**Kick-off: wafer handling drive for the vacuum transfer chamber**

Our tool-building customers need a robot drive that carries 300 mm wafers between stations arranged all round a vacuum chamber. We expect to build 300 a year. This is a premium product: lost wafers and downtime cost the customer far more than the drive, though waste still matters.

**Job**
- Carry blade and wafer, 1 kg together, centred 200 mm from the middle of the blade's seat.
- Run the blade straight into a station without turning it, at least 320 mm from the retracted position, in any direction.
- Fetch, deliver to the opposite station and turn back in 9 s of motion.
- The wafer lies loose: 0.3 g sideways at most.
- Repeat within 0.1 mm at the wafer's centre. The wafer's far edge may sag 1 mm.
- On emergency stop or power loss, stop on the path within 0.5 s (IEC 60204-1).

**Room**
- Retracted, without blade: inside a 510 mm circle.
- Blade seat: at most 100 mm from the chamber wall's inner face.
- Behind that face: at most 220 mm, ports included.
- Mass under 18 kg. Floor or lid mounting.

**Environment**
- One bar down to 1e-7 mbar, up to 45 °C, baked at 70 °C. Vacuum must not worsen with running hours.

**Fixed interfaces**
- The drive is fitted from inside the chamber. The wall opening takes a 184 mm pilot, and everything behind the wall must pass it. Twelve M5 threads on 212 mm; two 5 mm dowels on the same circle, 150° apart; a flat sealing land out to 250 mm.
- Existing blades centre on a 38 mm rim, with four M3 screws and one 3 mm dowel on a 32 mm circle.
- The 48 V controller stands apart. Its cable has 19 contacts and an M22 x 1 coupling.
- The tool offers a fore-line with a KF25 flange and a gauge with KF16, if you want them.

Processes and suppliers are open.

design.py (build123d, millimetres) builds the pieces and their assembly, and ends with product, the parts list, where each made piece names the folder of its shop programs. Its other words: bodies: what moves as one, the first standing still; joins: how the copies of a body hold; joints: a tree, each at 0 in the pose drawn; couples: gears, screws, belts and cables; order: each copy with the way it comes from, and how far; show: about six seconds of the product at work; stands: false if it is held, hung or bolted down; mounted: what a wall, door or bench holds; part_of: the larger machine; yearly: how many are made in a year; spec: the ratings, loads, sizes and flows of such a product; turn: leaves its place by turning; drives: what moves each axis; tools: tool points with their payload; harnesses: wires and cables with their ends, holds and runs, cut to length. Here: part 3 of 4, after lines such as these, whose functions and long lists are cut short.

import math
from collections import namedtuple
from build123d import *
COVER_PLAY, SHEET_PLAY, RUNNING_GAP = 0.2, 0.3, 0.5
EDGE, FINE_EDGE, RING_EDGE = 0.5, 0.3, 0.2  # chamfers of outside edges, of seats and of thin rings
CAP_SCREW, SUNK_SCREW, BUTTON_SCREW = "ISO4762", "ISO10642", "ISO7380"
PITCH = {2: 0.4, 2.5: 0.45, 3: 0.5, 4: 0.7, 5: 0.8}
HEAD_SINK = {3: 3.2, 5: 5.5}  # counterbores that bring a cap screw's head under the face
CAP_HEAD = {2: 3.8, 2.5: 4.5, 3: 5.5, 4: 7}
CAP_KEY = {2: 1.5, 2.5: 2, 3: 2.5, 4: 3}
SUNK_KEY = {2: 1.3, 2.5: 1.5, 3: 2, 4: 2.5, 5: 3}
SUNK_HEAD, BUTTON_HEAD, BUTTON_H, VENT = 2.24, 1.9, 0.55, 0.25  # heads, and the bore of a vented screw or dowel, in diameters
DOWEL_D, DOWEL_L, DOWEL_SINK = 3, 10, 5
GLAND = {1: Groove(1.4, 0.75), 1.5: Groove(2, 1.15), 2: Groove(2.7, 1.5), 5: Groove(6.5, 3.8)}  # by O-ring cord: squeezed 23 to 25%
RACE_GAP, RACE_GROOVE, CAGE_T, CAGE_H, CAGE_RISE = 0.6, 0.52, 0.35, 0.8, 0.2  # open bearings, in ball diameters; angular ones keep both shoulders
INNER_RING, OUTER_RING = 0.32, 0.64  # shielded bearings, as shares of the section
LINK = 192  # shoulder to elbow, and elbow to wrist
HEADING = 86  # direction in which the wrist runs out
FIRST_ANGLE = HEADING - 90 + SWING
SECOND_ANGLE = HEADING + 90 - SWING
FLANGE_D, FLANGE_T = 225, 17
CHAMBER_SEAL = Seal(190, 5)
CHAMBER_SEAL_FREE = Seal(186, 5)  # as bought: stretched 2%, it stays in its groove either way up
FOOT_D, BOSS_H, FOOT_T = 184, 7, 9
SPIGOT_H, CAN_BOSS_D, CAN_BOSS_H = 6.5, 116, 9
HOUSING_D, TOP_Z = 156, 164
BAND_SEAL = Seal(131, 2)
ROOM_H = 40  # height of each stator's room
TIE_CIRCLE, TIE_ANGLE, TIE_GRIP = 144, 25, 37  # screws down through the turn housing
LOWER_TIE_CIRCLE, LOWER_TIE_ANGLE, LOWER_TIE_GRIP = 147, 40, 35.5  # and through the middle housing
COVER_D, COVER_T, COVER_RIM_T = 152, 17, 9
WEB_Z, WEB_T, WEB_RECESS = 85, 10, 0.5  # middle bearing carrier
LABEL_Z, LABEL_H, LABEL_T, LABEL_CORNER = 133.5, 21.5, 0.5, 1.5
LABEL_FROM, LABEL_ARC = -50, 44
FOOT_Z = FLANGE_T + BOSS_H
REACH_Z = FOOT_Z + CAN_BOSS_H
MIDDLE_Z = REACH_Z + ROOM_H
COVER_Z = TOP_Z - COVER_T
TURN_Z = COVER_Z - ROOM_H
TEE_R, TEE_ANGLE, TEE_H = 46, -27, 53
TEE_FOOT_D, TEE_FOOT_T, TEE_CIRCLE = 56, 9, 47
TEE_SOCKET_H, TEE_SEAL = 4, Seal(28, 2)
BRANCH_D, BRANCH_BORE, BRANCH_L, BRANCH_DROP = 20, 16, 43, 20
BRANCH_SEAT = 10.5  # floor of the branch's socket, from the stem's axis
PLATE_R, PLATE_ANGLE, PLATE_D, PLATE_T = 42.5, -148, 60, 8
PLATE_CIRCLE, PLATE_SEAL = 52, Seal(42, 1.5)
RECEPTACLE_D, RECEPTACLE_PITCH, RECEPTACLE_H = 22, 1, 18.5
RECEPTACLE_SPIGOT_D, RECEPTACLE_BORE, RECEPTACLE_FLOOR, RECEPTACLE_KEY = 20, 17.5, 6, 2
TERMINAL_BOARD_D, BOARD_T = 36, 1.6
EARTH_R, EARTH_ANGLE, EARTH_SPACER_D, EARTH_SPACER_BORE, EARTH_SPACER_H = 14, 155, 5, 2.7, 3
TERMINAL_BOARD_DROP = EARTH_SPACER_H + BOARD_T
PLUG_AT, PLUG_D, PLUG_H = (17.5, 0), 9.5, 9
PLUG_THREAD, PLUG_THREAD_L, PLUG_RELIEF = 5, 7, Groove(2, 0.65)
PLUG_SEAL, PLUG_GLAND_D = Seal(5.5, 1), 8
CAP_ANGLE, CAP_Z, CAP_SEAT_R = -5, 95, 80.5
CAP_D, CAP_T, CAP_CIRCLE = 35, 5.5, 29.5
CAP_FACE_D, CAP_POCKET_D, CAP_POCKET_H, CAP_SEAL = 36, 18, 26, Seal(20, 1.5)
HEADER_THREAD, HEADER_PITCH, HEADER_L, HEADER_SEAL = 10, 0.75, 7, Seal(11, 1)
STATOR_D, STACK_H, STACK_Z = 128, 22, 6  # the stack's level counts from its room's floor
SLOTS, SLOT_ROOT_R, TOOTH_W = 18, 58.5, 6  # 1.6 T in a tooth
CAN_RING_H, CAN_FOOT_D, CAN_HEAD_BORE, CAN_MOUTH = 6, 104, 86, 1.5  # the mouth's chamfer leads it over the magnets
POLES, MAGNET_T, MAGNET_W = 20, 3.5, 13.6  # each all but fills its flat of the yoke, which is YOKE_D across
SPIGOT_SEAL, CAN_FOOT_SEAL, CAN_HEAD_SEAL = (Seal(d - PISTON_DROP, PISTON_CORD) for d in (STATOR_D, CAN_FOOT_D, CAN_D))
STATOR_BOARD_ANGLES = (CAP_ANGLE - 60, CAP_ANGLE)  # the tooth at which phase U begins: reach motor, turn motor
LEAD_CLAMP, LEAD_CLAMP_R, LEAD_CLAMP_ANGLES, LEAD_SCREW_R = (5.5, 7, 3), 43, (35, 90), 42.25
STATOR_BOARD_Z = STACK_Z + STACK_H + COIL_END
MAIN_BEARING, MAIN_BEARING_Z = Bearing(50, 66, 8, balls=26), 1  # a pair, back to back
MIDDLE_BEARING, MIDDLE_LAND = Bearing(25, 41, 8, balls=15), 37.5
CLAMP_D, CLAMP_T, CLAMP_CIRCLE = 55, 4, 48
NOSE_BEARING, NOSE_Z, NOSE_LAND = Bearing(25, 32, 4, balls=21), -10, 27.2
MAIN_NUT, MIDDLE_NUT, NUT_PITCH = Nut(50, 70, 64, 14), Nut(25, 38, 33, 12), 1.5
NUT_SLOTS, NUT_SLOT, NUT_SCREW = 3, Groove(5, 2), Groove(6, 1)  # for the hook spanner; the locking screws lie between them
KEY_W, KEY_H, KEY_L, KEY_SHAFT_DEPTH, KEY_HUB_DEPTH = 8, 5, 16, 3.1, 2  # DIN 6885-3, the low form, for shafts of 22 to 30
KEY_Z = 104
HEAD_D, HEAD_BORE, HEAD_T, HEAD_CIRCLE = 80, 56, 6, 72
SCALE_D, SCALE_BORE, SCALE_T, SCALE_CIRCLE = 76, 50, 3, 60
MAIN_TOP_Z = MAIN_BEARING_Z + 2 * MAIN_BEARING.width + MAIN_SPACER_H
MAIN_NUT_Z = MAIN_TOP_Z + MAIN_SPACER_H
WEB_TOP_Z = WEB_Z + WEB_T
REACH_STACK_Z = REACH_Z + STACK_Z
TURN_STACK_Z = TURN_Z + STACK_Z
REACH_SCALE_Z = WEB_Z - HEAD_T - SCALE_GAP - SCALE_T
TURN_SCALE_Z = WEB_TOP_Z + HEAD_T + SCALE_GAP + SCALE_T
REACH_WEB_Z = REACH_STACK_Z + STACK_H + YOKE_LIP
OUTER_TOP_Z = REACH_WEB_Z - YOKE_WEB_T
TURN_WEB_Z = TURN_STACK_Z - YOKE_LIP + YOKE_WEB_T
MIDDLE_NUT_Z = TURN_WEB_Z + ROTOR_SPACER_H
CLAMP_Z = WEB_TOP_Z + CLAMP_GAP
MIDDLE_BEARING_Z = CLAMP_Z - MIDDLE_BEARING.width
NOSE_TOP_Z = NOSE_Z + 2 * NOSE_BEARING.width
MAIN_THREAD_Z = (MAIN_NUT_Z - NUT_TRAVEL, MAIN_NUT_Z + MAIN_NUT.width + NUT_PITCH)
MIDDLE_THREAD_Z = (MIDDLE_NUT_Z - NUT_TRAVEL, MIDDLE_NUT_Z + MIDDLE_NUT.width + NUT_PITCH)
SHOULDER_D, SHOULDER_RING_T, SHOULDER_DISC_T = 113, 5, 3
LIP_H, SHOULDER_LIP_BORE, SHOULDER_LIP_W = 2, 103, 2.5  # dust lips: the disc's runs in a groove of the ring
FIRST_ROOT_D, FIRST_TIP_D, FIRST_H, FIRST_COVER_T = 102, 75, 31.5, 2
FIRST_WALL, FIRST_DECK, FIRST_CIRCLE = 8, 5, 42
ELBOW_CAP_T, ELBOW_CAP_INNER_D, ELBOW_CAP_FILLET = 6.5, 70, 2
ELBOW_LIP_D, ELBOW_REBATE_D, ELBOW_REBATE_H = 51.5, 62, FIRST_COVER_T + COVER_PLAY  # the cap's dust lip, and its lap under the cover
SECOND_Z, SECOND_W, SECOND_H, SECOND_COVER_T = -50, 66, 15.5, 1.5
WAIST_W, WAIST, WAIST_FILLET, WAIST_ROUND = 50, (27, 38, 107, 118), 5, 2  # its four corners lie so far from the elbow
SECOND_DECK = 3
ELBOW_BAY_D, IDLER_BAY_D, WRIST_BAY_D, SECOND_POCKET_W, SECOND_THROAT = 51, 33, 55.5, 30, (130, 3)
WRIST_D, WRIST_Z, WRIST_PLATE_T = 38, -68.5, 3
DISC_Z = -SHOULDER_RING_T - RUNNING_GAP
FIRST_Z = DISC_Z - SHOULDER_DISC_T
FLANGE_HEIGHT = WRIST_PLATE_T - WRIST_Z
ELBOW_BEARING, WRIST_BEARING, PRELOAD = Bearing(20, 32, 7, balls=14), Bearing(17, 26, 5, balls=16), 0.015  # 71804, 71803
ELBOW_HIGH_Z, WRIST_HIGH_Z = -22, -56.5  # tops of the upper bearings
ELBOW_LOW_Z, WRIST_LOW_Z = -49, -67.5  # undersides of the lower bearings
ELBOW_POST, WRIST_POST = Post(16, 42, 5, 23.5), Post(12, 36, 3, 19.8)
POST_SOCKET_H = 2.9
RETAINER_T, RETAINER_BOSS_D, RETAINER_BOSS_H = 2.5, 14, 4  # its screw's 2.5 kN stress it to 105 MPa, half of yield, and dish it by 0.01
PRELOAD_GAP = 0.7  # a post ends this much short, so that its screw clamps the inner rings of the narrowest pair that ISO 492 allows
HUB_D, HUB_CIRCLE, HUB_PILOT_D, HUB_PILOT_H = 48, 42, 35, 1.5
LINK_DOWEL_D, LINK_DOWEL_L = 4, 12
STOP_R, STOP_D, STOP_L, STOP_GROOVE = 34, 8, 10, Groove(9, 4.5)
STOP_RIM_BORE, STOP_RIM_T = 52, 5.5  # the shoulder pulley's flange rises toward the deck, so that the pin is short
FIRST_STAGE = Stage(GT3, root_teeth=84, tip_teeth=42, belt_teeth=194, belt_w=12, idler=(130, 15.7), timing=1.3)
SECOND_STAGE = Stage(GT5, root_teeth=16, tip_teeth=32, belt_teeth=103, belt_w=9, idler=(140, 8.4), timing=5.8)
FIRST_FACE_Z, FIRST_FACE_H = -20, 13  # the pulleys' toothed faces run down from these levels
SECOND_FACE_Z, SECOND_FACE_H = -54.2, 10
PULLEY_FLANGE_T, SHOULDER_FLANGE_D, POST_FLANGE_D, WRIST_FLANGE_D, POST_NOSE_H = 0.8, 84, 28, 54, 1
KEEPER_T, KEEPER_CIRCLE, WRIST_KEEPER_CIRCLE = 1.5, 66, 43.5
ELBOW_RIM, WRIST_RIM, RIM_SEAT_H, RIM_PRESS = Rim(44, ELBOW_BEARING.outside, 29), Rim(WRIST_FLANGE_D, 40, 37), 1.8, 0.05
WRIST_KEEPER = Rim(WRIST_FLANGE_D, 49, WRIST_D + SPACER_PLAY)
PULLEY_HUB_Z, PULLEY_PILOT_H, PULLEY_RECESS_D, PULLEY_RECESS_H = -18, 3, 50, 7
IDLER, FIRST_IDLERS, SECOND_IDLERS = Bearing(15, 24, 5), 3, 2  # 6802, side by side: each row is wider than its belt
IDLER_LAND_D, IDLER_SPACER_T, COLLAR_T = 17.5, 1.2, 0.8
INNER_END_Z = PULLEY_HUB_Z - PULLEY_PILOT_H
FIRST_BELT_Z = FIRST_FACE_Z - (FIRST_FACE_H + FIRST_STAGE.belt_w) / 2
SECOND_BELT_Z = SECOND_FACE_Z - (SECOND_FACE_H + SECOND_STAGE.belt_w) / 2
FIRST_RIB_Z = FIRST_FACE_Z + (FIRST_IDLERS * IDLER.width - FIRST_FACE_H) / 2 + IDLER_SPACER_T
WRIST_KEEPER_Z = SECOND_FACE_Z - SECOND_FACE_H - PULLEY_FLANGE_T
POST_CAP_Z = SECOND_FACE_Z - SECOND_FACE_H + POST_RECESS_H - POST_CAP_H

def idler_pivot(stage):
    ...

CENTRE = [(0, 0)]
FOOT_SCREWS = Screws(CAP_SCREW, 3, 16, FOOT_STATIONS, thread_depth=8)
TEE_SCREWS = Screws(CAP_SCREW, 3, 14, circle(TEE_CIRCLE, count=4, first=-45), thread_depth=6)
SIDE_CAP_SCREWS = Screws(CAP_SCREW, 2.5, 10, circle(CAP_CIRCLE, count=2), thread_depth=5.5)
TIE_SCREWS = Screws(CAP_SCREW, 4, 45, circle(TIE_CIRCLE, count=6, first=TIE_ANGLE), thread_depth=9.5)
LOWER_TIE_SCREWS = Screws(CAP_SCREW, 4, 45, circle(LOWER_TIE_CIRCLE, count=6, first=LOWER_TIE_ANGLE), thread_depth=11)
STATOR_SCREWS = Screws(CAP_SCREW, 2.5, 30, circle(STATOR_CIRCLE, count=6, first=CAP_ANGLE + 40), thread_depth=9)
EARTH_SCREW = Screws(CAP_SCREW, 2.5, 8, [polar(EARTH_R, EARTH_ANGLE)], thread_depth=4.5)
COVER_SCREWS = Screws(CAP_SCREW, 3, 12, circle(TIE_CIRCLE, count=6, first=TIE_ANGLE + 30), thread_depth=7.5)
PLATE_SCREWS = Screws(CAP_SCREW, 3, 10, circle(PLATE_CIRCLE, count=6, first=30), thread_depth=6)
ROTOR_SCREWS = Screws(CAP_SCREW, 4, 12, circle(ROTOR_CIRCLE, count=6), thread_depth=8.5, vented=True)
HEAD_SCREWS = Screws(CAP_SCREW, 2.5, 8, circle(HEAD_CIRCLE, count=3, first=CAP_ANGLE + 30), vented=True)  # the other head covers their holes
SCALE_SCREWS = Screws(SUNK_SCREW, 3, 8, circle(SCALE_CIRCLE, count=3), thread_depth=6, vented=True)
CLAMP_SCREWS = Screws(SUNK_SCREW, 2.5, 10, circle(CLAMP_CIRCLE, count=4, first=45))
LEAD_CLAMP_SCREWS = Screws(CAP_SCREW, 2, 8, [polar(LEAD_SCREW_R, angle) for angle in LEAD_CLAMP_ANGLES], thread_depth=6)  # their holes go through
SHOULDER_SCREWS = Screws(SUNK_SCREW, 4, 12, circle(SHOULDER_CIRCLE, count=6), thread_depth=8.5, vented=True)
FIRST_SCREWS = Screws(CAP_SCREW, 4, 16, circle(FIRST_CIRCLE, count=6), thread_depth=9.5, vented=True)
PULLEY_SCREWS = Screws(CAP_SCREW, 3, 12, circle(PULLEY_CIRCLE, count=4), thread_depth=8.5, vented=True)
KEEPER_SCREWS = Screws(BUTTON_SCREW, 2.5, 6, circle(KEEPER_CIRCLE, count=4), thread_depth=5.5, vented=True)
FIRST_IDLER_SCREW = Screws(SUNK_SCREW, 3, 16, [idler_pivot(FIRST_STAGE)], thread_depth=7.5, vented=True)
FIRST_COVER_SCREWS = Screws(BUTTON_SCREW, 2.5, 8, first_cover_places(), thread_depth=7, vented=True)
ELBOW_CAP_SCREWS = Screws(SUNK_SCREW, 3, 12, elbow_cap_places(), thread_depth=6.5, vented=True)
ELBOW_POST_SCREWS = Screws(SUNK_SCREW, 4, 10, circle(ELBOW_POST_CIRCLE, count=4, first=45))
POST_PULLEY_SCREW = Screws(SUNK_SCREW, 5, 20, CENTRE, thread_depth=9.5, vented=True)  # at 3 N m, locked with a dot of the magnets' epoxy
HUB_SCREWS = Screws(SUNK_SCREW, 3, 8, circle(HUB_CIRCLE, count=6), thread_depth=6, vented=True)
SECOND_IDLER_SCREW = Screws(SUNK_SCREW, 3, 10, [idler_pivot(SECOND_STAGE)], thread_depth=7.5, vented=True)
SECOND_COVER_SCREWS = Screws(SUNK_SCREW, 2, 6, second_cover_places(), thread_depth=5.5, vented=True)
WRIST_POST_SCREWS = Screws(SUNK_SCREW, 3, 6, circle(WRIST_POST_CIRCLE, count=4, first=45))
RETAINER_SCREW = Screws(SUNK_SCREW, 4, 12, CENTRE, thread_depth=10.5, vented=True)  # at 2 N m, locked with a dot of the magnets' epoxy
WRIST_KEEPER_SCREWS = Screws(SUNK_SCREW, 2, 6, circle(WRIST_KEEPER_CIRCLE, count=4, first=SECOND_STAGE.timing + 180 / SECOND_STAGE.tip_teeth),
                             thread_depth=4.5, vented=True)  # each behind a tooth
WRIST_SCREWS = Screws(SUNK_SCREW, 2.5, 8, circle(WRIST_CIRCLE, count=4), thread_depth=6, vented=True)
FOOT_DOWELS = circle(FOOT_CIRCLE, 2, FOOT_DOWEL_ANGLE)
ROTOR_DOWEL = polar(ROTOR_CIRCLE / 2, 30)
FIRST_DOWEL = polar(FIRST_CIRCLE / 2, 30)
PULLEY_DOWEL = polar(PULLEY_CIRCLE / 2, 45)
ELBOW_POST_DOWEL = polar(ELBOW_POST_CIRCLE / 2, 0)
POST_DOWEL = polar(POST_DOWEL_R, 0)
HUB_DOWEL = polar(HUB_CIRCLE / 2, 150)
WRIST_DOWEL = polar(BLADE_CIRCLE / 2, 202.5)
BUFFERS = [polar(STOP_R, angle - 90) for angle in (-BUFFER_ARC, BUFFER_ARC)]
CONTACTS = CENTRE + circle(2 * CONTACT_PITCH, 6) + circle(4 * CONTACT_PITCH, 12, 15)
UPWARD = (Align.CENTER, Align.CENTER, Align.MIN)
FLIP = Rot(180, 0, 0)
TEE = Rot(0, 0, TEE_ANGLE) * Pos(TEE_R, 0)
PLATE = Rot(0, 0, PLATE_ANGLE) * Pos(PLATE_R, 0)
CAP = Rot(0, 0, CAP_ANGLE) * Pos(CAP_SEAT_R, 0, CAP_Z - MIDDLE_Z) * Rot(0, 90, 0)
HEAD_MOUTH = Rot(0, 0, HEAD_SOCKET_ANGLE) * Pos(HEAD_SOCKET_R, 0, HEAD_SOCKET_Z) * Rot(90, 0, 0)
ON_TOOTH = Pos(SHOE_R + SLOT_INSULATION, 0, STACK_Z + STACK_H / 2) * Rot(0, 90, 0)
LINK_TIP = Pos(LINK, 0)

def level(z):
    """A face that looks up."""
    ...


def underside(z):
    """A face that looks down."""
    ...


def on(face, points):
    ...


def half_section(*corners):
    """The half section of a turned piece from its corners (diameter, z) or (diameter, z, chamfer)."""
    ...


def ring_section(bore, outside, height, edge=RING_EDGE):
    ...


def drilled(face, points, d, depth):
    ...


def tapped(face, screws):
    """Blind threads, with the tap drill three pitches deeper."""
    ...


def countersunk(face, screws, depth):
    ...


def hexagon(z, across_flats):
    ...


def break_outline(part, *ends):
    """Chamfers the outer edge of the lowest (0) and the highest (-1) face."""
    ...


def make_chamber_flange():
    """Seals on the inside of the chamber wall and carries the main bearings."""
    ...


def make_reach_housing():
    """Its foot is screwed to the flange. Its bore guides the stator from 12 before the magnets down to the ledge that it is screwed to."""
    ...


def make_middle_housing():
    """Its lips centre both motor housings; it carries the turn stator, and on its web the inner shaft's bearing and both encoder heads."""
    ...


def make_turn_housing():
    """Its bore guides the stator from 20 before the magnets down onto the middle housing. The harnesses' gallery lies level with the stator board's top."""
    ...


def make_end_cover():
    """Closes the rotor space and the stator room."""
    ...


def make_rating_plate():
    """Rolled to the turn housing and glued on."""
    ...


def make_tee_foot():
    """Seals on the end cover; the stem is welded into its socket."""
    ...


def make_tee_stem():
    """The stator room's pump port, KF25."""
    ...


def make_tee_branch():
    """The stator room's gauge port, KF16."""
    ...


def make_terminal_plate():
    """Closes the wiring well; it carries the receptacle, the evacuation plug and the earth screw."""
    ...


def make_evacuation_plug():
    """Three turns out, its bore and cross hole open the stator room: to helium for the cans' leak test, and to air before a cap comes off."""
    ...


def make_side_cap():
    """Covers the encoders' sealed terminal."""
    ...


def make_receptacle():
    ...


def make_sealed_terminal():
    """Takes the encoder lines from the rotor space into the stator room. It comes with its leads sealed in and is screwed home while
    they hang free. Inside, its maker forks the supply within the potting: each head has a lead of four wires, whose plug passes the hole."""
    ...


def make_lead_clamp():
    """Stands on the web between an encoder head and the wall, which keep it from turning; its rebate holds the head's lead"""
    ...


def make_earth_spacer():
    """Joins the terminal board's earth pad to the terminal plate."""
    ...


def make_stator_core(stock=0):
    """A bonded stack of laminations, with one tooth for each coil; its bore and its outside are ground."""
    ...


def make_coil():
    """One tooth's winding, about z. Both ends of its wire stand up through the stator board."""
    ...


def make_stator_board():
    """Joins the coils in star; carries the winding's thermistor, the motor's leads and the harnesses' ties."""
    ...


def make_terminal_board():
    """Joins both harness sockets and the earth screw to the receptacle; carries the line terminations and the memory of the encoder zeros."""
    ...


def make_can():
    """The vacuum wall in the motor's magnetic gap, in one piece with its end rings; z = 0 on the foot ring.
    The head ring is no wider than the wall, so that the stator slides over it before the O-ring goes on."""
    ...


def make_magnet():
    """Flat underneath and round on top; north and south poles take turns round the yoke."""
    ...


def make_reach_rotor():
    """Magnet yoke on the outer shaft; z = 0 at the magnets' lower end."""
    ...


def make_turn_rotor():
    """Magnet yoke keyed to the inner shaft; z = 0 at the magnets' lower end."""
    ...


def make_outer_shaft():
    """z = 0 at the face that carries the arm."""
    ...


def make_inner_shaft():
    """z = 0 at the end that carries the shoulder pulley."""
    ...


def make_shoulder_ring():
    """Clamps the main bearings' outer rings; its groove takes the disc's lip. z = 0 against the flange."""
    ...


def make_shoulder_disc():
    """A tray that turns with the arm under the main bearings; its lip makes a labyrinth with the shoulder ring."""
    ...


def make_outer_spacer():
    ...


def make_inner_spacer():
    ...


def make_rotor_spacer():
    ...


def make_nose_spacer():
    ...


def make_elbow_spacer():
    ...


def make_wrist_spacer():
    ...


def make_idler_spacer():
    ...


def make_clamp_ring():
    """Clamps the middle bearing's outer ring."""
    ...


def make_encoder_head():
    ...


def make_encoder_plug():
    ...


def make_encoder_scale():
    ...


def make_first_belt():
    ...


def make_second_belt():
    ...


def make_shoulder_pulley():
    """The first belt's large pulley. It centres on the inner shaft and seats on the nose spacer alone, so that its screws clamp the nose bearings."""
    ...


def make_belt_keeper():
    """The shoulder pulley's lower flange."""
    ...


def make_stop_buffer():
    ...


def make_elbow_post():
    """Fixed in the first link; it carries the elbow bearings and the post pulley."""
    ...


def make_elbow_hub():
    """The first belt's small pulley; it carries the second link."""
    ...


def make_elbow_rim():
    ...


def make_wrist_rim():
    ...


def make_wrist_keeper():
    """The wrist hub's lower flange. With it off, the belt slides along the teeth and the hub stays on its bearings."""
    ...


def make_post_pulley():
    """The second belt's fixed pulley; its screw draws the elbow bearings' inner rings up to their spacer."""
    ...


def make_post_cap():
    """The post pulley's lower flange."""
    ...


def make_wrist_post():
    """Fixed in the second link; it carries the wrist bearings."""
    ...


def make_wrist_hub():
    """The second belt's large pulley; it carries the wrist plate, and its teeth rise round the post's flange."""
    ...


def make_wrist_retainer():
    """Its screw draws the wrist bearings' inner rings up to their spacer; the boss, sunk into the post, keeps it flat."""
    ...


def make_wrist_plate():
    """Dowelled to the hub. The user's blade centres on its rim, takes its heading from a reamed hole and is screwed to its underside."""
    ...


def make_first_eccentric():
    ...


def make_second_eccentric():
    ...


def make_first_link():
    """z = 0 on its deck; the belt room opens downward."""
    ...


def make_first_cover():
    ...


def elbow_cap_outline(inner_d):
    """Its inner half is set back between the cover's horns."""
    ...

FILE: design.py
def make_elbow_cap():
    """Closes the first link round the elbow hub. Its rebate laps the cover's edge, and its lip rises under the hub's flange."""
    with BuildPart() as cap:
        extrude(elbow_cap_outline(ELBOW_REBATE_D), -ELBOW_REBATE_H)
        extrude(level(-ELBOW_REBATE_H) * elbow_cap_outline(ELBOW_CAP_INNER_D), ELBOW_REBATE_H - ELBOW_CAP_T)
        break_outline(cap.part, 0)
        Cylinder(ELBOW_LIP_D / 2, LIP_H, align=UPWARD)
        drilled(level(LIP_H), CENTRE, HUB_D + 2 * RUNNING_GAP, LIP_H + ELBOW_CAP_T)
        countersunk(underside(-ELBOW_CAP_T), ELBOW_CAP_SCREWS, ELBOW_CAP_T)
    return cap.part


def second_outline():
    """The waist's corners are blended."""
    side = [(0, SECOND_W / 2), *zip(WAIST, (SECOND_W / 2, WAIST_W / 2, WAIST_W / 2, SECOND_W / 2)), (LINK, SECOND_W / 2)]
    with BuildSketch() as outline:
        with BuildLine():
            ThreePointArc(side[0], (-SECOND_W / 2, 0), (0, -SECOND_W / 2))
            Polyline(*[(x, -y) for x, y in side])
            ThreePointArc((LINK, -SECOND_W / 2), (LINK + SECOND_W / 2, 0), side[-1])
            Polyline(*side[::-1])
        make_face()
        fillet([v for v in outline.vertices() if round(v.X) in WAIST[1:3]], WAIST_FILLET)
        fillet([v for v in outline.vertices() if round(v.X) in WAIST[::3]], WAIST_ROUND)
    return outline.sketch

def second_bays():
    """Centre and diameter of the rooms round the post pulley, the idler and the wrist hub."""
    return [((0, 0), ELBOW_BAY_D), (idler_pivot(SECOND_STAGE), IDLER_BAY_D), ((LINK, 0), WRIST_BAY_D)]


def second_runs():
    """The way of the belt's two runs; the idler draws one of them over to the other."""
    with BuildSketch() as runs:
        Polygon((0, -SECOND_POCKET_W / 2), (LINK, -WRIST_BAY_D / 2), (LINK, WRIST_BAY_D / 2), SECOND_THROAT, (0, SECOND_POCKET_W / 2), align=None)
    return runs.sketch


def second_room():
    with BuildSketch() as room:
        add(second_runs())
        for centre, d in second_bays():
            with Locations(centre):
                Circle(d / 2)
    return room.sketch


def make_second_link():
    """z = 0 on its deck; the belt room opens downward."""
    deck = level(0)
    with BuildPart() as link:
        extrude(second_outline(), -SECOND_H)
        break_outline(link.part, 0, -1)
        extrude(level(-SECOND_DECK) * second_room(), -SECOND_H, mode=Mode.SUBTRACT)
        countersunk(deck, SECOND_IDLER_SCREW, SECOND_DECK)
        tapped(underside(-SECOND_H), SECOND_COVER_SCREWS)
        drilled(deck, CENTRE, HUB_PILOT_D, HUB_PILOT_H + COVER_PLAY)
        drilled(deck, CENTRE, POST_FLANGE_D + 2 * RUNNING_GAP, SECOND_DECK)
        countersunk(underside(-SECOND_DECK), HUB_SCREWS, SECOND_DECK)
        drilled(deck, [HUB_DOWEL], DOWEL_D, SECOND_DECK)
        with Locations(LINK_TIP):
            drilled(deck, CENTRE, WRIST_POST.pilot, SECOND_DECK)
            countersunk(deck, WRIST_POST_SCREWS, SECOND_DECK)
    return link.part


def make_second_cover():
    with BuildPart() as cover:
        extrude(second_outline(), -SECOND_COVER_T)
        break_outline(cover.part, 0)
        drilled(LINK_TIP, CENTRE, WRIST_KEEPER.seat + 2 * RUNNING_GAP, SECOND_COVER_T)
        countersunk(underside(-SECOND_COVER_T), SECOND_COVER_SCREWS, SECOND_COVER_T)
    return cover.part


# ================================================================ Standard parts
def make_screw(screws):
    d, length = screws.d, screws.length
    tip = (0, -length), (d, -length, d / 10)
    with BuildPart() as screw:
        if screws.standard == CAP_SCREW:
            revolve(half_section(*tip, (d, 0), (CAP_HEAD[d], 0), (CAP_HEAD[d], d, d / 10), (0, d)), Axis.Z)
            extrude(hexagon(d, CAP_KEY[d]), -d / 2, mode=Mode.SUBTRACT)
        elif screws.standard == SUNK_SCREW:
            revolve(half_section(*tip, (d, (1 - SUNK_HEAD) * d / 2), (SUNK_HEAD * d, 0), (0, 0)), Axis.Z)
            extrude(hexagon(0, SUNK_KEY[d]), -d / 2, mode=Mode.SUBTRACT)
        else:
            revolve(half_section(*tip, (d, 0), (BUTTON_HEAD * d, 0), (BUTTON_HEAD * d, BUTTON_H * d), (0, BUTTON_H * d)), Axis.Z)
            fillet(screw.edges().filter_by(GeomType.CIRCLE).sort_by(Axis.Z)[-1], d / 2)
            extrude(hexagon(BUTTON_H * d, SUNK_KEY[d]), -d / 3, mode=Mode.SUBTRACT)
        if screws.vented:
            Hole(VENT * d / 2)
    return screw.part


def make_dowel(d, length):
    with BuildPart() as dowel:
        revolve(half_section((VENT * d, 0), (d, 0, d / 10), (d, length, d / 10), (VENT * d, length)), Axis.Z)
    return dowel.part


def make_key():
    with BuildPart() as key:
        with BuildSketch():
            SlotOverall(KEY_L, KEY_W)
        extrude(amount=KEY_H)
    return key.part


def make_o_ring(seal):
    with BuildPart() as ring:
        Torus((seal.bore + seal.cord) / 2, seal.cord / 2)
    return ring.part


def make_lock_nut(size):
    thread, outside, face, width = size
    with BuildPart() as nut:
        revolve(half_section((thread, 0), (outside, 0, (outside - face) / 2), (outside, width, EDGE), (thread, width)), Axis.Z)
        with PolarLocations(outside / 2, NUT_SLOTS, 180 / NUT_SLOTS):
            Box(2 * NUT_SLOT.depth, NUT_SLOT.width, width, align=UPWARD, mode=Mode.SUBTRACT)
        with PolarLocations(outside / 2, NUT_SLOTS, 90 / NUT_SLOTS):
            drilled(level(0.6 * width) * Rot(0, 90, 0), CENTRE, *NUT_SCREW)
    return nut.part


def make_bearing_inner(size):
    with BuildPart() as ring:
        revolve(ring_section(size.bore, size.bore + INNER_RING * (size.outside - size.bore), size.width), Axis.Z)
    return ring.part


def make_bearing_outer(size):
    """With the balls and the shields."""
    with BuildPart() as ring:
        revolve(ring_section(size.outside - OUTER_RING * (size.outside - size.bore), size.outside, size.width, FINE_EDGE), Axis.Z)
    return ring.part


def make_race(size, outer):
    """One ring of a thin-section bearing, with the balls' groove."""
    pitch, ball = (size.bore + size.outside) / 2, size.width / 2
    diameters = (pitch + RACE_GAP * ball, size.outside) if outer else (size.bore, pitch - RACE_GAP * ball)
    with BuildPart() as ring:
        revolve(ring_section(*diameters, size.width, FINE_EDGE), Axis.Z)
        with Locations(level(size.width / 2)):
            Torus(pitch / 2, RACE_GROOVE * ball, mode=Mode.SUBTRACT)
    return ring.part


def make_balls(size):
    """In their cage."""
    pitch, ball = (size.bore + size.outside) / 2, size.width / 2
    with BuildPart() as balls:
        with BuildSketch(Plane.XZ):
            with Locations((pitch / 2, size.width / 2 + CAGE_RISE * ball)):
                Rectangle(CAGE_T * ball, CAGE_H * ball)
        revolve(axis=Axis.Z)
        with Locations(level(size.width / 2)):
            with PolarLocations(pitch / 2, size.balls):
                Sphere(ball / 2)
    return balls.part


# ================================================================ Assembly
def placed(frame, places, piece):
    return [frame * place * piece for place in places]


def screwed(screws, face, *frames):
    """A set of screws with their heads on a face, once in each frame."""
    screw = make_screw(screws)
    return [frame * place * screw for frame in frames for place in on(face, screws.places)]


def in_groove(seal):
    """An O-ring in the groove of the face z = 0."""
    return level(-GLAND[seal.cord].depth / 2) * make_o_ring(seal)


DRIVE = level(FLANGE_HEIGHT)
INNER = DRIVE * Rot(0, 0, HEADING)
FIRST = DRIVE * Rot(0, 0, FIRST_ANGLE)
ELBOW = FIRST * LINK_TIP
SECOND = ELBOW * Rot(0, 0, SECOND_ANGLE - FIRST_ANGLE)
SECOND_TIP = SECOND * LINK_TIP
WRIST = SECOND_TIP * Rot(0, 0, HEADING - SECOND_ANGLE)
FIRST_IDLER = FIRST * Pos(*FIRST_STAGE.idler, FIRST_RIB_Z - IDLER_SPACER_T - FIRST_IDLERS * IDLER.width)
SECOND_IDLER = SECOND * Pos(*SECOND_STAGE.idler, SECOND_Z - SECOND_DECK - IDLER_SPACER_T - SECOND_IDLERS * IDLER.width)
ON_TEE = DRIVE * level(TOP_Z) * TEE
ON_PLATE = DRIVE * level(TOP_Z) * PLATE
ON_BOARD = ON_PLATE * level(-TERMINAL_BOARD_DROP)
ON_WEB = (DRIVE * underside(WEB_Z), DRIVE * level(WEB_TOP_Z))  # the encoder heads' seats: reach, turn
ON_CAP = DRIVE * level(MIDDLE_Z) * CAP
ON_BRANCH = ON_TEE * level(TEE_H - BRANCH_DROP) * Rot(0, 90, 0)
ROOM_LEVELS = (REACH_Z, TURN_Z)
TOOTH_ANGLES = [CAP_ANGLE + 360 * k / SLOTS for k in range(SLOTS)]

if __name__ == "__main__":
    rooms = [level(z) for z in ROOM_LEVELS]
    teeth = [room * Rot(0, 0, angle) * ON_TOOTH for room in rooms for angle in TOOTH_ANGLES]
    boards = [room * Rot(0, 0, angle) for room, angle in zip(rooms, STATOR_BOARD_ANGLES)]
    poles = [rotor * Rot(0, 0, 360 * k / POLES) for rotor in (FIRST * level(REACH_STACK_Z), INNER * level(TURN_STACK_Z)) for k in range(POLES)]
    lead_clamps = [seat * Rot(0, 0, angle) * Pos(LEAD_CLAMP_R, 0, WEB_RECESS) for seat in ON_WEB for angle in LEAD_CLAMP_ANGLES]
    scales = [FIRST * level(REACH_SCALE_Z), INNER * underside(TURN_SCALE_Z)]
    main_bearings = [level(MAIN_BEARING_Z), underside(MAIN_TOP_Z)]
    middle_bearing = DRIVE * level(MIDDLE_BEARING_Z)
    nose_bearings = [level(NOSE_Z), underside(NOSE_TOP_Z)]
    elbow_bearings, drawn_up = [underside(ELBOW_HIGH_Z), level(ELBOW_LOW_Z)], level(PRELOAD)
    wrist_bearings = [underside(WRIST_HIGH_Z), level(WRIST_LOW_Z)]
    idler_rows = [(FIRST_IDLER, FIRST_IDLERS), (SECOND_IDLER, SECOND_IDLERS)]
    idlers = [row * level(k * IDLER.width) for row, count in idler_rows for k in range(count)]
    dowels = [
        *[DRIVE * place for place in on(level(FOOT_Z - DOWEL_SINK), FOOT_DOWELS)],
        FIRST * Pos(ROTOR_DOWEL) * level(OUTER_TOP_Z - DOWEL_SINK),
        INNER * Pos(PULLEY_DOWEL) * underside(INNER_END_Z + DOWEL_SINK),
        ELBOW * Pos(ELBOW_POST_DOWEL) * level(FIRST_Z - FIRST_DECK - DOWEL_SINK),
        ELBOW * Pos(POST_DOWEL) * underside(ELBOW_LOW_Z - POST_SOCKET_H + PRELOAD_GAP + DOWEL_SINK),
        SECOND * Pos(HUB_DOWEL) * level(SECOND_Z - SECOND_DECK),
        WRIST * Pos(WRIST_DOWEL) * level(WRIST_Z - WRIST_PLATE_T)]
    here = Location()

    assembly = Compound(children=[
        DRIVE * make_chamber_flange(),  # Chamber flange-1
        DRIVE * level(FLANGE_T - GLAND[CHAMBER_SEAL.cord].depth + CHAMBER_SEAL.cord / 2) * make_o_ring(CHAMBER_SEAL),  # Chamber seal-1
        DRIVE * level(FOOT_Z) * make_reach_housing(),  # Reach housing-1
        DRIVE * level(MIDDLE_Z) * make_middle_housing(),  # Middle housing-1
        DRIVE * level(TURN_STACK_Z) * make_turn_housing(),  # Turn housing-1
        DRIVE * level(COVER_Z) * make_end_cover(),  # End cover-1
        DRIVE * level(LABEL_Z) * Rot(0, 0, LABEL_FROM) * make_rating_plate(),  # Rating plate-1
        *screwed(FOOT_SCREWS, level(FOOT_Z + FOOT_T), DRIVE),  # Foot screw
        *screwed(LOWER_TIE_SCREWS, level(MIDDLE_Z + LOWER_TIE_GRIP), DRIVE),  # Tie screw
        *screwed(TIE_SCREWS, level(TURN_STACK_Z + TIE_GRIP), DRIVE),  # Tie screw
        *screwed(COVER_SCREWS, level(TOP_Z - HEAD_SINK[COVER_SCREWS.d]), DRIVE),  # End cover screw
        *placed(DRIVE, [level(FOOT_Z + SPIGOT_H / 2), level(COVER_Z + (COVER_T - COVER_RIM_T) / 2)], make_o_ring(SPIGOT_SEAL)),  # Spigot seal
        *placed(DRIVE, [underside(MIDDLE_Z), level(TURN_STACK_Z)], in_groove(BAND_SEAL)),  # Band seal

        ON_TEE * make_tee_foot(),  # Tee foot-1
        ON_TEE * level(TEE_FOOT_T - TEE_SOCKET_H) * make_tee_stem(),  # Tee stem-1
        ON_BRANCH * level(BRANCH_SEAT) * make_tee_branch(),  # Tee branch-1
        ON_TEE * FLIP * in_groove(TEE_SEAL),  # Tee seal-1
        *screwed(TEE_SCREWS, level(TEE_FOOT_T), ON_TEE),  # Tee screw
        ON_PLATE * make_terminal_plate(),  # Terminal plate-1
        ON_PLATE * level(PLATE_T) * make_receptacle(),  # Receptacle-1
        ON_BOARD * make_terminal_board(),  # Terminal board-1
        ON_BOARD * Pos(*EARTH_SCREW.places[0], BOARD_T) * make_earth_spacer(),  # Earth spacer-1
        *screwed(EARTH_SCREW, underside(0), ON_BOARD),  # Earth screw
        ON_PLATE * FLIP * in_groove(PLATE_SEAL),  # Terminal plate seal-1
        *screwed(PLATE_SCREWS, level(PLATE_T - HEAD_SINK[PLATE_SCREWS.d]), ON_PLATE),  # Terminal plate screw
        ON_PLATE * Pos(*PLUG_AT, PLATE_T) * make_evacuation_plug(),  # Evacuation plug-1
        ON_PLATE * Pos(*PLUG_AT, PLATE_T) * in_groove(PLUG_SEAL),  # Plug seal-1
        ON_CAP * make_side_cap(),  # Side cap-1
        ON_CAP * FLIP * in_groove(CAP_SEAL),  # Side cap seal-1
        *screwed(SIDE_CAP_SCREWS, level(CAP_T), ON_CAP),  # Side cap screw
        ON_CAP * level(-CAP_POCKET_H) * make_sealed_terminal(),  # Sealed terminal-1
        ON_CAP * underside(-CAP_POCKET_H) * in_groove(HEADER_SEAL),  # Terminal seal-1

        *placed(DRIVE * level(STACK_Z), rooms, make_stator_core()),  # Stator core
        *screwed(STATOR_SCREWS, DRIVE * level(STACK_Z + STACK_H), *rooms),  # Stator screw
        *placed(DRIVE, teeth, make_coil()),  # Coil
        *placed(DRIVE * level(STATOR_BOARD_Z), boards, make_stator_board()),  # Stator board
        *placed(DRIVE, rooms, make_can()),  # Can
        *placed(DRIVE * level(-CAN_RING_H / 2), rooms, make_o_ring(CAN_FOOT_SEAL)),  # Can foot seal
        *placed(DRIVE * level(ROOM_H + CAN_RING_H / 2), rooms, make_o_ring(CAN_HEAD_SEAL)),  # Can head seal
        FIRST * level(REACH_STACK_Z) * make_reach_rotor(),  # Reach rotor-1
        INNER * level(TURN_STACK_Z) * make_turn_rotor(),  # Turn rotor-1
        *placed(here, poles, make_magnet()),  # Magnet
        *screwed(ROTOR_SCREWS, level(REACH_WEB_Z), FIRST),  # Rotor screw
        *placed(here, ON_WEB, make_encoder_head()),  # Encoder head
        *placed(here, ON_WEB, HEAD_MOUTH * make_encoder_plug()),  # Encoder plug
        *screwed(HEAD_SCREWS, level(HEAD_T / 2), *ON_WEB),  # Encoder head screw
        *placed(here, lead_clamps, make_lead_clamp()),  # Lead clamp
        *screwed(LEAD_CLAMP_SCREWS, level(WEB_RECESS + LEAD_CLAMP[2]), *ON_WEB),  # Lead clamp screw
        *placed(here, scales, make_encoder_scale()),  # Encoder scale
        *screwed(SCALE_SCREWS, level(SCALE_T), *scales),  # Scale screw

        FIRST * level(DISC_Z) * make_outer_shaft(),  # Outer shaft-1
        *placed(DRIVE, main_bearings, make_race(MAIN_BEARING, outer=True)),  # Main bearing outer ring
        *placed(DRIVE, main_bearings, make_race(MAIN_BEARING, outer=False)),  # Main bearing inner ring
        *placed(DRIVE, main_bearings, make_balls(MAIN_BEARING)),  # Main bearing balls
        DRIVE * level(MAIN_BEARING_Z + MAIN_BEARING.width) * make_outer_spacer(),  # Outer spacer-1
        *placed(FIRST, [level(MAIN_BEARING_Z + MAIN_BEARING.width), level(MAIN_TOP_Z)], make_inner_spacer()),  # Inner spacer
        FIRST * level(MAIN_NUT_Z) * make_lock_nut(MAIN_NUT),  # Outer lock nut-1
        DRIVE * make_shoulder_ring(),  # Shoulder ring-1
        *screwed(SHOULDER_SCREWS, underside(-SHOULDER_RING_T), DRIVE),  # Shoulder ring screw
        INNER * level(INNER_END_Z) * make_inner_shaft(),  # Inner shaft-1
        middle_bearing * make_race(MIDDLE_BEARING, outer=True),  # Middle bearing outer ring-1
        middle_bearing * make_race(MIDDLE_BEARING, outer=False),  # Middle bearing inner ring-1
        middle_bearing * make_balls(MIDDLE_BEARING),  # Middle bearing balls-1
        DRIVE * level(CLAMP_Z) * make_clamp_ring(),  # Clamp ring-1
        *screwed(CLAMP_SCREWS, level(CLAMP_Z + CLAMP_T), DRIVE),  # Clamp ring screw
        INNER * Pos(MIDDLE_BEARING.bore / 2 - KEY_SHAFT_DEPTH, 0, KEY_Z) * Rot(0, 90, 0) * make_key(),  # Key-1
        INNER * level(TURN_WEB_Z) * make_rotor_spacer(),  # Rotor spacer-1
        INNER * level(MIDDLE_NUT_Z) * make_lock_nut(MIDDLE_NUT),  # Inner lock nut-1
        *placed(DRIVE, nose_bearings, make_race(NOSE_BEARING, outer=True)),  # Nose bearing outer ring
        *placed(DRIVE, nose_bearings, make_race(NOSE_BEARING, outer=False)),  # Nose bearing inner ring
        *placed(DRIVE, nose_bearings, make_balls(NOSE_BEARING)),  # Nose bearing balls
        INNER * level(PULLEY_HUB_Z) * make_nose_spacer(),  # Nose spacer-1

        FIRST * level(FIRST_Z) * make_shoulder_disc(),  # Shoulder disc-1
        FIRST * level(FIRST_Z) * make_first_link(),  # First link-1
        *screwed(FIRST_SCREWS, underside(FIRST_Z - FIRST_DECK), FIRST),  # First link screw
        FIRST * Pos(FIRST_DOWEL) * underside(DISC_Z + DOWEL_SINK) * make_dowel(LINK_DOWEL_D, LINK_DOWEL_L),  # Link dowel-1
        FIRST * Pos(STOP_R, 0) * underside(FIRST_Z) * make_dowel(STOP_D, STOP_L),  # Stop pin-1
        INNER * level(FIRST_FACE_Z) * make_shoulder_pulley(),  # Shoulder pulley-1
        *screwed(PULLEY_SCREWS, underside(FIRST_FACE_Z - FIRST_FACE_H + PULLEY_RECESS_H), INNER),  # Shoulder pulley screw
        *placed(INNER, on(level(FIRST_FACE_Z + STOP_RIM_T - STOP_GROOVE.depth), BUFFERS), make_stop_buffer()),  # Stop buffer
        INNER * level(FIRST_FACE_Z - FIRST_FACE_H) * make_belt_keeper(),  # Belt keeper-1
        *screwed(KEEPER_SCREWS, underside(FIRST_FACE_Z - FIRST_FACE_H - KEEPER_T), INNER),  # Belt keeper screw
        FIRST * level(FIRST_BELT_Z) * make_first_belt(),  # First belt-1
        FIRST_IDLER * make_first_eccentric(),  # First eccentric-1
        *screwed(FIRST_IDLER_SCREW, level(FIRST_Z), FIRST),  # First idler screw
        FIRST * level(FIRST_Z - FIRST_H) * make_first_cover(),  # First cover-1
        *screwed(FIRST_COVER_SCREWS, underside(FIRST_Z - FIRST_H - FIRST_COVER_T), FIRST),  # First cover screw
        ELBOW * level(FIRST_Z - FIRST_H) * make_elbow_cap(),  # Elbow cap-1
        *screwed(ELBOW_CAP_SCREWS, underside(FIRST_Z - FIRST_H - ELBOW_CAP_T), ELBOW),  # Elbow cap screw
        ELBOW * level(FIRST_Z - FIRST_DECK) * make_elbow_post(),  # Elbow post-1
        *screwed(ELBOW_POST_SCREWS, level(FIRST_Z), ELBOW),  # Elbow post screw
        *placed(ELBOW, elbow_bearings, make_race(ELBOW_BEARING, outer=True)),  # Elbow bearing outer ring
        *placed(ELBOW, [elbow_bearings[0], elbow_bearings[1] * drawn_up], make_race(ELBOW_BEARING, outer=False)),  # Elbow bearing inner ring
        *placed(ELBOW, elbow_bearings, make_balls(ELBOW_BEARING)),  # Elbow bearing balls
        ELBOW * drawn_up * level(ELBOW_LOW_Z + ELBOW_BEARING.width) * make_elbow_spacer(),  # Elbow spacer-1
        ELBOW * drawn_up * level(SECOND_FACE_Z) * make_post_pulley(),  # Post pulley-1
        ELBOW * drawn_up * level(POST_CAP_Z) * make_post_cap(),  # Post cap-1
        *screwed(POST_PULLEY_SCREW, underside(POST_CAP_Z - PULLEY_FLANGE_T), ELBOW * drawn_up),  # Post pulley screw

        SECOND * level(FIRST_FACE_Z) * make_elbow_hub(),  # Elbow hub-1
        SECOND * level(FIRST_FACE_Z) * make_elbow_rim(),  # Elbow rim-1
        SECOND * level(SECOND_Z) * make_second_link(),  # Second link-1
        *screwed(HUB_SCREWS, underside(SECOND_Z - SECOND_DECK), SECOND),  # Second link screw
        SECOND * level(SECOND_BELT_Z) * make_second_belt(),  # Second belt-1
        SECOND_IDLER * make_second_eccentric(),  # Second eccentric-1
        *screwed(SECOND_IDLER_SCREW, level(SECOND_Z), SECOND),  # Second idler screw
        SECOND * level(SECOND_Z - SECOND_H) * make_second_cover(),  # Second cover-1
        *screwed(SECOND_COVER_SCREWS, underside(SECOND_Z - SECOND_H - SECOND_COVER_T), SECOND),  # Second cover screw
        SECOND_TIP * level(SECOND_Z - SECOND_DECK) * make_wrist_post(),  # Wrist post-1
        *screwed(WRIST_POST_SCREWS, level(SECOND_Z), SECOND_TIP),  # Wrist post screw
        *placed(WRIST, wrist_bearings, make_race(WRIST_BEARING, outer=True)),  # Wrist bearing outer ring
        *placed(WRIST, [wrist_bearings[0], wrist_bearings[1] * drawn_up], make_race(WRIST_BEARING, outer=False)),  # Wrist bearing inner ring
        *placed(WRIST, wrist_bearings, make_balls(WRIST_BEARING)),  # Wrist bearing balls
        SECOND_TIP * drawn_up * level(WRIST_LOW_Z + WRIST_BEARING.width) * make_wrist_spacer(),  # Wrist spacer-1
        SECOND_TIP * drawn_up * level(WRIST_LOW_Z) * make_wrist_retainer(),  # Wrist retainer-1
        *screwed(RETAINER_SCREW, underside(WRIST_LOW_Z - RETAINER_T), SECOND_TIP * drawn_up),  # Wrist retainer screw
        WRIST * level(SECOND_FACE_Z) * make_wrist_hub(),  # Wrist hub-1
        WRIST * level(SECOND_FACE_Z) * make_wrist_rim(),  # Wrist rim-1
        WRIST * level(WRIST_KEEPER_Z) * make_wrist_keeper(),  # Wrist keeper-1
        *screwed(WRIST_KEEPER_SCREWS, underside(WRIST_KEEPER_Z - RIM_SEAT_H), WRIST),  # Wrist keeper screw
        WRIST * level(WRIST_Z) * make_wrist_plate(),  # Wrist plate-1
        *screwed(WRIST_SCREWS, underside(WRIST_Z - WRIST_PLATE_T), WRIST),  # Wrist plate screw
        *placed(here, idlers, make_bearing_outer(IDLER)),  # Idler outer ring
        *placed(here, idlers, make_bearing_inner(IDLER)),  # Idler inner ring
        *placed(here, [row * level(count * IDLER.width) for row, count in idler_rows], make_idler_spacer()),  # Idler spacer
        *placed(here, dowels, make_dowel(DOWEL_D, DOWEL_L)),  # Dowel
    ])


# ================================================================ Product
def copies(name, last, first=1):
    return [f"{name}-{k}" for k in range(first, last + 1)]


def screw_set(name, k=1):
    """The copies of the k-th set of these screws."""
    count = len(SCREWS[name].places)
    return copies(name, k * count, (k - 1) * count + 1)


def xyz(place):
    return [round(v, 3) for v in place.position]


def z_way(place):
    return [round(v, 6) for v in Plane(place).z_dir]


def made(material, finish, *names):
    return {name: {"folder": name.lower().replace(" ", "_"), "material": material, "finish": finish} for name in names}


def bought(sold_as, material="stainless steel 304", finish="stainless steel", **more):
    return {"bought": sold_as, "material": material, "finish": finish, **more}


def thread(male, d, pitch, start, end):
    return [{"male": male, "d": d, "pitch": pitch, "from": xyz(start), "to": xyz(end)}]


def thin_bearing(name, size, kind, grams):
    sold_as = f"thin section bearing {size.bore} x {size.outside} x {size.width}, {kind}, {GREASE}"
    return {f"{name} {part}": bought(sold_as, "stainless steel 440C", "ground steel", grams=g)
            for part, g in zip(("outer ring", "inner ring", "balls"), grams)}


def lock_nut(size, grams):
    return bought(f"precision lock nut M{size.thread} x {NUT_PITCH}, {size.outside} x {size.width}, radial screws",
                  grams=grams, threads=thread(False, size.thread, NUT_PITCH, level(0), level(size.width)))


def timing_belt(stage, grams):
    pitch = stage.belt.pitch
    return bought(f"timing belt {pitch}GT {pitch} mm, for vacuum, {stage.belt_w} wide, endless, {stage.belt_teeth * pitch} long, {stage.belt_teeth} teeth",
                  "rubber FKM", "black rubber", grams=grams, flexible=True)


def bearing(name, k=1, balls=False):
    return [f"{name} outer ring-{k}", f"{name} inner ring-{k}"] + [f"{name} balls-{k}"] * balls


def hinge(name, on_body, body, place, **more):
    return {"name": name, "type": "hinge", "on": on_body, "moves": body, "at": xyz(place), "axis": UP, **more}


def put(what, way=None, travel=None):
    step = {"put": [what] if isinstance(what, str) else what}
    return {**step, "from": way, "travel": travel} if way else step


def group(name, *steps):
    return {"group": name, "steps": list(steps)}


GREASE = "PFPE vacuum grease"
UP, DOWN, SIDE = [0, 0, 1], [0, 0, -1], z_way(ON_CAP)
COILS = {k: copies("Coil", k * SLOTS, (k - 1) * SLOTS + 1) for k in (1, 2)}  # 1: reach motor, 2: turn motor
MAGNETS = {k: copies("Magnet", k * POLES, (k - 1) * POLES + 1) for k in (1, 2)}
LEAD_CLAMPS = {k: copies("Lead clamp", k * len(LEAD_CLAMP_ANGLES), (k - 1) * len(LEAD_CLAMP_ANGLES) + 1) for k in (1, 2)}
DOWELLED = ["Chamber flange-1", "Chamber flange-1", "Outer shaft-1", "Inner shaft-1", "Elbow post-1", "Elbow post-1", "Elbow hub-1", "Wrist plate-1"]
IDLERS = {1: range(1, FIRST_IDLERS + 1), 2: range(FIRST_IDLERS + 1, FIRST_IDLERS + SECOND_IDLERS + 1)}

SCREWS = {
    "Foot screw": FOOT_SCREWS, "Tie screw": TIE_SCREWS, "End cover screw": COVER_SCREWS, "Tee screw": TEE_SCREWS,
    "Terminal plate screw": PLATE_SCREWS, "Side cap screw": SIDE_CAP_SCREWS, "Rotor screw": ROTOR_SCREWS, "Encoder head screw": HEAD_SCREWS,
    "Scale screw": SCALE_SCREWS, "Shoulder ring screw": SHOULDER_SCREWS, "Clamp ring screw": CLAMP_SCREWS, "First link screw": FIRST_SCREWS,
    "Shoulder pulley screw": PULLEY_SCREWS, "First idler screw": FIRST_IDLER_SCREW, "First cover screw": FIRST_COVER_SCREWS,
    "Elbow cap screw": ELBOW_CAP_SCREWS, "Elbow post screw": ELBOW_POST_SCREWS, "Post pulley screw": POST_PULLEY_SCREW,
    "Second link screw": HUB_SCREWS, "Second idler screw": SECOND_IDLER_SCREW, "Second cover screw": SECOND_COVER_SCREWS,
    "Wrist post screw": WRIST_POST_SCREWS, "Wrist retainer screw": RETAINER_SCREW, "Wrist plate screw": WRIST_SCREWS,
    "Stator screw": STATOR_SCREWS, "Earth screw": EARTH_SCREW, "Belt keeper screw": KEEPER_SCREWS, "Wrist keeper screw": WRIST_KEEPER_SCREWS,
    "Lead clamp screw": LEAD_CLAMP_SCREWS}
PINS = {"Dowel": (DOWEL_D, DOWEL_L), "Link dowel": (LINK_DOWEL_D, LINK_DOWEL_L), "Stop pin": (STOP_D, STOP_L)}
SEALS = {
    "Chamber seal": CHAMBER_SEAL_FREE, "Band seal": BAND_SEAL, "Tee seal": TEE_SEAL, "Terminal plate seal": PLATE_SEAL, "Plug seal": PLUG_SEAL,
    "Side cap seal": CAP_SEAL, "Terminal seal": HEADER_SEAL, "Spigot seal": SPIGOT_SEAL, "Can foot seal": CAN_FOOT_SEAL, "Can head seal": CAN_HEAD_SEAL}

PIECES = {
    **made("aluminium 6061-T6", "aluminium", "Chamber flange", "Reach housing", "Middle housing", "Turn housing", "End cover", "Shoulder disc",
           "First link", "Second link", "Elbow cap", "Shoulder pulley", "Post pulley"),
    **made("aluminium 5052-H32", "aluminium", "First cover", "Second cover", "Belt keeper"),
    **made("aluminium 5052-H32", "light grey paint", "Rating plate"),
    **made("stainless steel 304", "polished stainless steel", "Tee foot", "Tee stem", "Tee branch", "Shoulder ring", "Side cap", "Wrist plate"),
    **made("stainless steel 304", "stainless steel", "Terminal plate", "Evacuation plug", "Outer shaft", "Inner shaft", "Outer spacer",
           "Inner spacer", "Rotor spacer", "Elbow spacer", "Wrist spacer", "Idler spacer", "Clamp ring", "Elbow post", "Elbow hub", "Wrist post",
           "Wrist hub", "Wrist retainer", "First eccentric", "Second eccentric", "Nose spacer", "Post cap", "Elbow rim", "Wrist rim", "Wrist keeper"),
    **made("stainless steel 316L", "stainless steel", "Can"),
    **made("rubber FKM", "black rubber", "Stop buffer"),
    **made("PEEK", "beige plastic", "Lead clamp"),
    **made("stainless steel 430", "stainless steel", "Reach rotor", "Turn rotor"),
    **made("electrical steel M270-35A", "steel", "Stator core"),
    **made("copper winding", "copper", "Coil"),
    **made("magnet SmCo", "nickel", "Magnet"),
    **made("FR4", "green plastic", "Stator board", "Terminal board"),
    **{name: bought(f"{size.standard} M{size.d}x{size.length}" + " vented" * size.vented) for name, size in SCREWS.items()},
    **{name: bought(f"ISO2338 {d}x{length} vented") for name, (d, length) in PINS.items()},
    **{name: bought(f"ORING {seal.bore:g}x{seal.cord:g}", "rubber FKM", "black rubber") for name, seal in SEALS.items()},
    **{f"Idler {ring} ring": bought(f"BEARING 6802 {GREASE}", "stainless steel 440C", "ground steel") for ring in ("outer", "inner")},
    **thin_bearing("Main bearing", MAIN_BEARING, "angular, 5 kN", grams=(29.2, 25.4, 7.8)),
    **thin_bearing("Middle bearing", MIDDLE_BEARING, "four-point, 2.9 kN", grams=(17.4, 13.6, 4.5)),
    **thin_bearing("Nose bearing", NOSE_BEARING, "6705, deep groove ball, 1.1 kN", grams=(3.4, 2.8, 0.9)),
    **thin_bearing("Elbow bearing", ELBOW_BEARING, "71804, angular 25 degrees, 3.7 kN", grams=(9, 6.2, 2.8)),
    **thin_bearing("Wrist bearing", WRIST_BEARING, "71803, angular 25 degrees, 2.1 kN", grams=(4.3, 3.2, 1.1)),
    "Outer lock nut": lock_nut(MAIN_NUT, grams=195),
    "Inner lock nut": lock_nut(MIDDLE_NUT, grams=57),
    "Key": bought(f"parallel key DIN6885-3 A {KEY_W} x {KEY_H} x {KEY_L}", "stainless steel 316", grams=4.5),
    "First belt": timing_belt(FIRST_STAGE, grams=21),
    "Second belt": timing_belt(SECOND_STAGE, grams=21),
    "Encoder head": bought(f"absolute ring encoder read head {HEAD_D} x {HEAD_BORE} x {HEAD_T}, 24 bit, RS-485, 5 V 0.75 W, for vacuum",
                           "aluminium 6061-T6", "dark blue plastic", grams=35),
    "Encoder plug": bought("miniature connector plug, 4 pins, 50 V 1 A, for vacuum, on the feedthrough's lead", "PEEK", "beige plastic", grams=0.1),
    "Earth spacer": bought(f"spacer sleeve {EARTH_SPACER_BORE} x {EARTH_SPACER_D} x {EARTH_SPACER_H}", grams=0.3),
    "Encoder scale": bought(f"absolute ring encoder scale {SCALE_D} x {SCALE_BORE} x {SCALE_T}, for vacuum", "aluminium 6061-T6", "gold", grams=22),
    "Receptacle": bought(f"hermetic circular connector, weld mount, M{RECEPTACLE_D} x {RECEPTACLE_PITCH} shell, {len(CONTACTS)} pins, 250 V 5 A",
                         finish="dark stainless steel", grams=45,  # its thread takes the plug of the controller's cable
                         threads=thread(True, RECEPTACLE_D, RECEPTACLE_PITCH, level(RECEPTACLE_H), level(RECEPTACLE_FLOOR))),
    "Sealed terminal": bought(f"hermetic glass feedthrough connector M{HEADER_THREAD} x {HEADER_PITCH}, 6 lines, 50 V 1 A, with PTFE leads", grams=8,
                              threads=thread(True, HEADER_THREAD, HEADER_PITCH, level(0), level(-HEADER_L))),
}
PIECES["Evacuation plug"]["threads"] = thread(True, PLUG_THREAD, PITCH[PLUG_THREAD], level(-PLUG_RELIEF.width), level(-PLUG_THREAD_L))
PIECES["Outer shaft"]["threads"] = thread(True, MAIN_NUT.thread, NUT_PITCH, *(level(z - DISC_Z) for z in MAIN_THREAD_Z))
PIECES["Inner shaft"]["threads"] = thread(True, MIDDLE_NUT.thread, NUT_PITCH, *(level(z - INNER_END_Z) for z in MIDDLE_THREAD_Z))
PIECES["Terminal plate"]["threads"] = thread(False, PLUG_THREAD, PITCH[PLUG_THREAD], Pos(*PLUG_AT, PLATE_T), Pos(PLUG_AT))


def motor_joins(k, rotor):
    """The magnets are bonded with a low-outgassing epoxy, EPO-TEK 353ND."""
    return [
        *[[coil, f"Stator core-{k}", "glue"] for coil in COILS[k]],  # wound tight and varnished
        *[[f"Stator board-{k}", coil, "solder"] for coil in COILS[k]],  # by both ends of its wire; the joints are varnished over
        *[[magnet, rotor, "glue"] for magnet in MAGNETS[k]]]
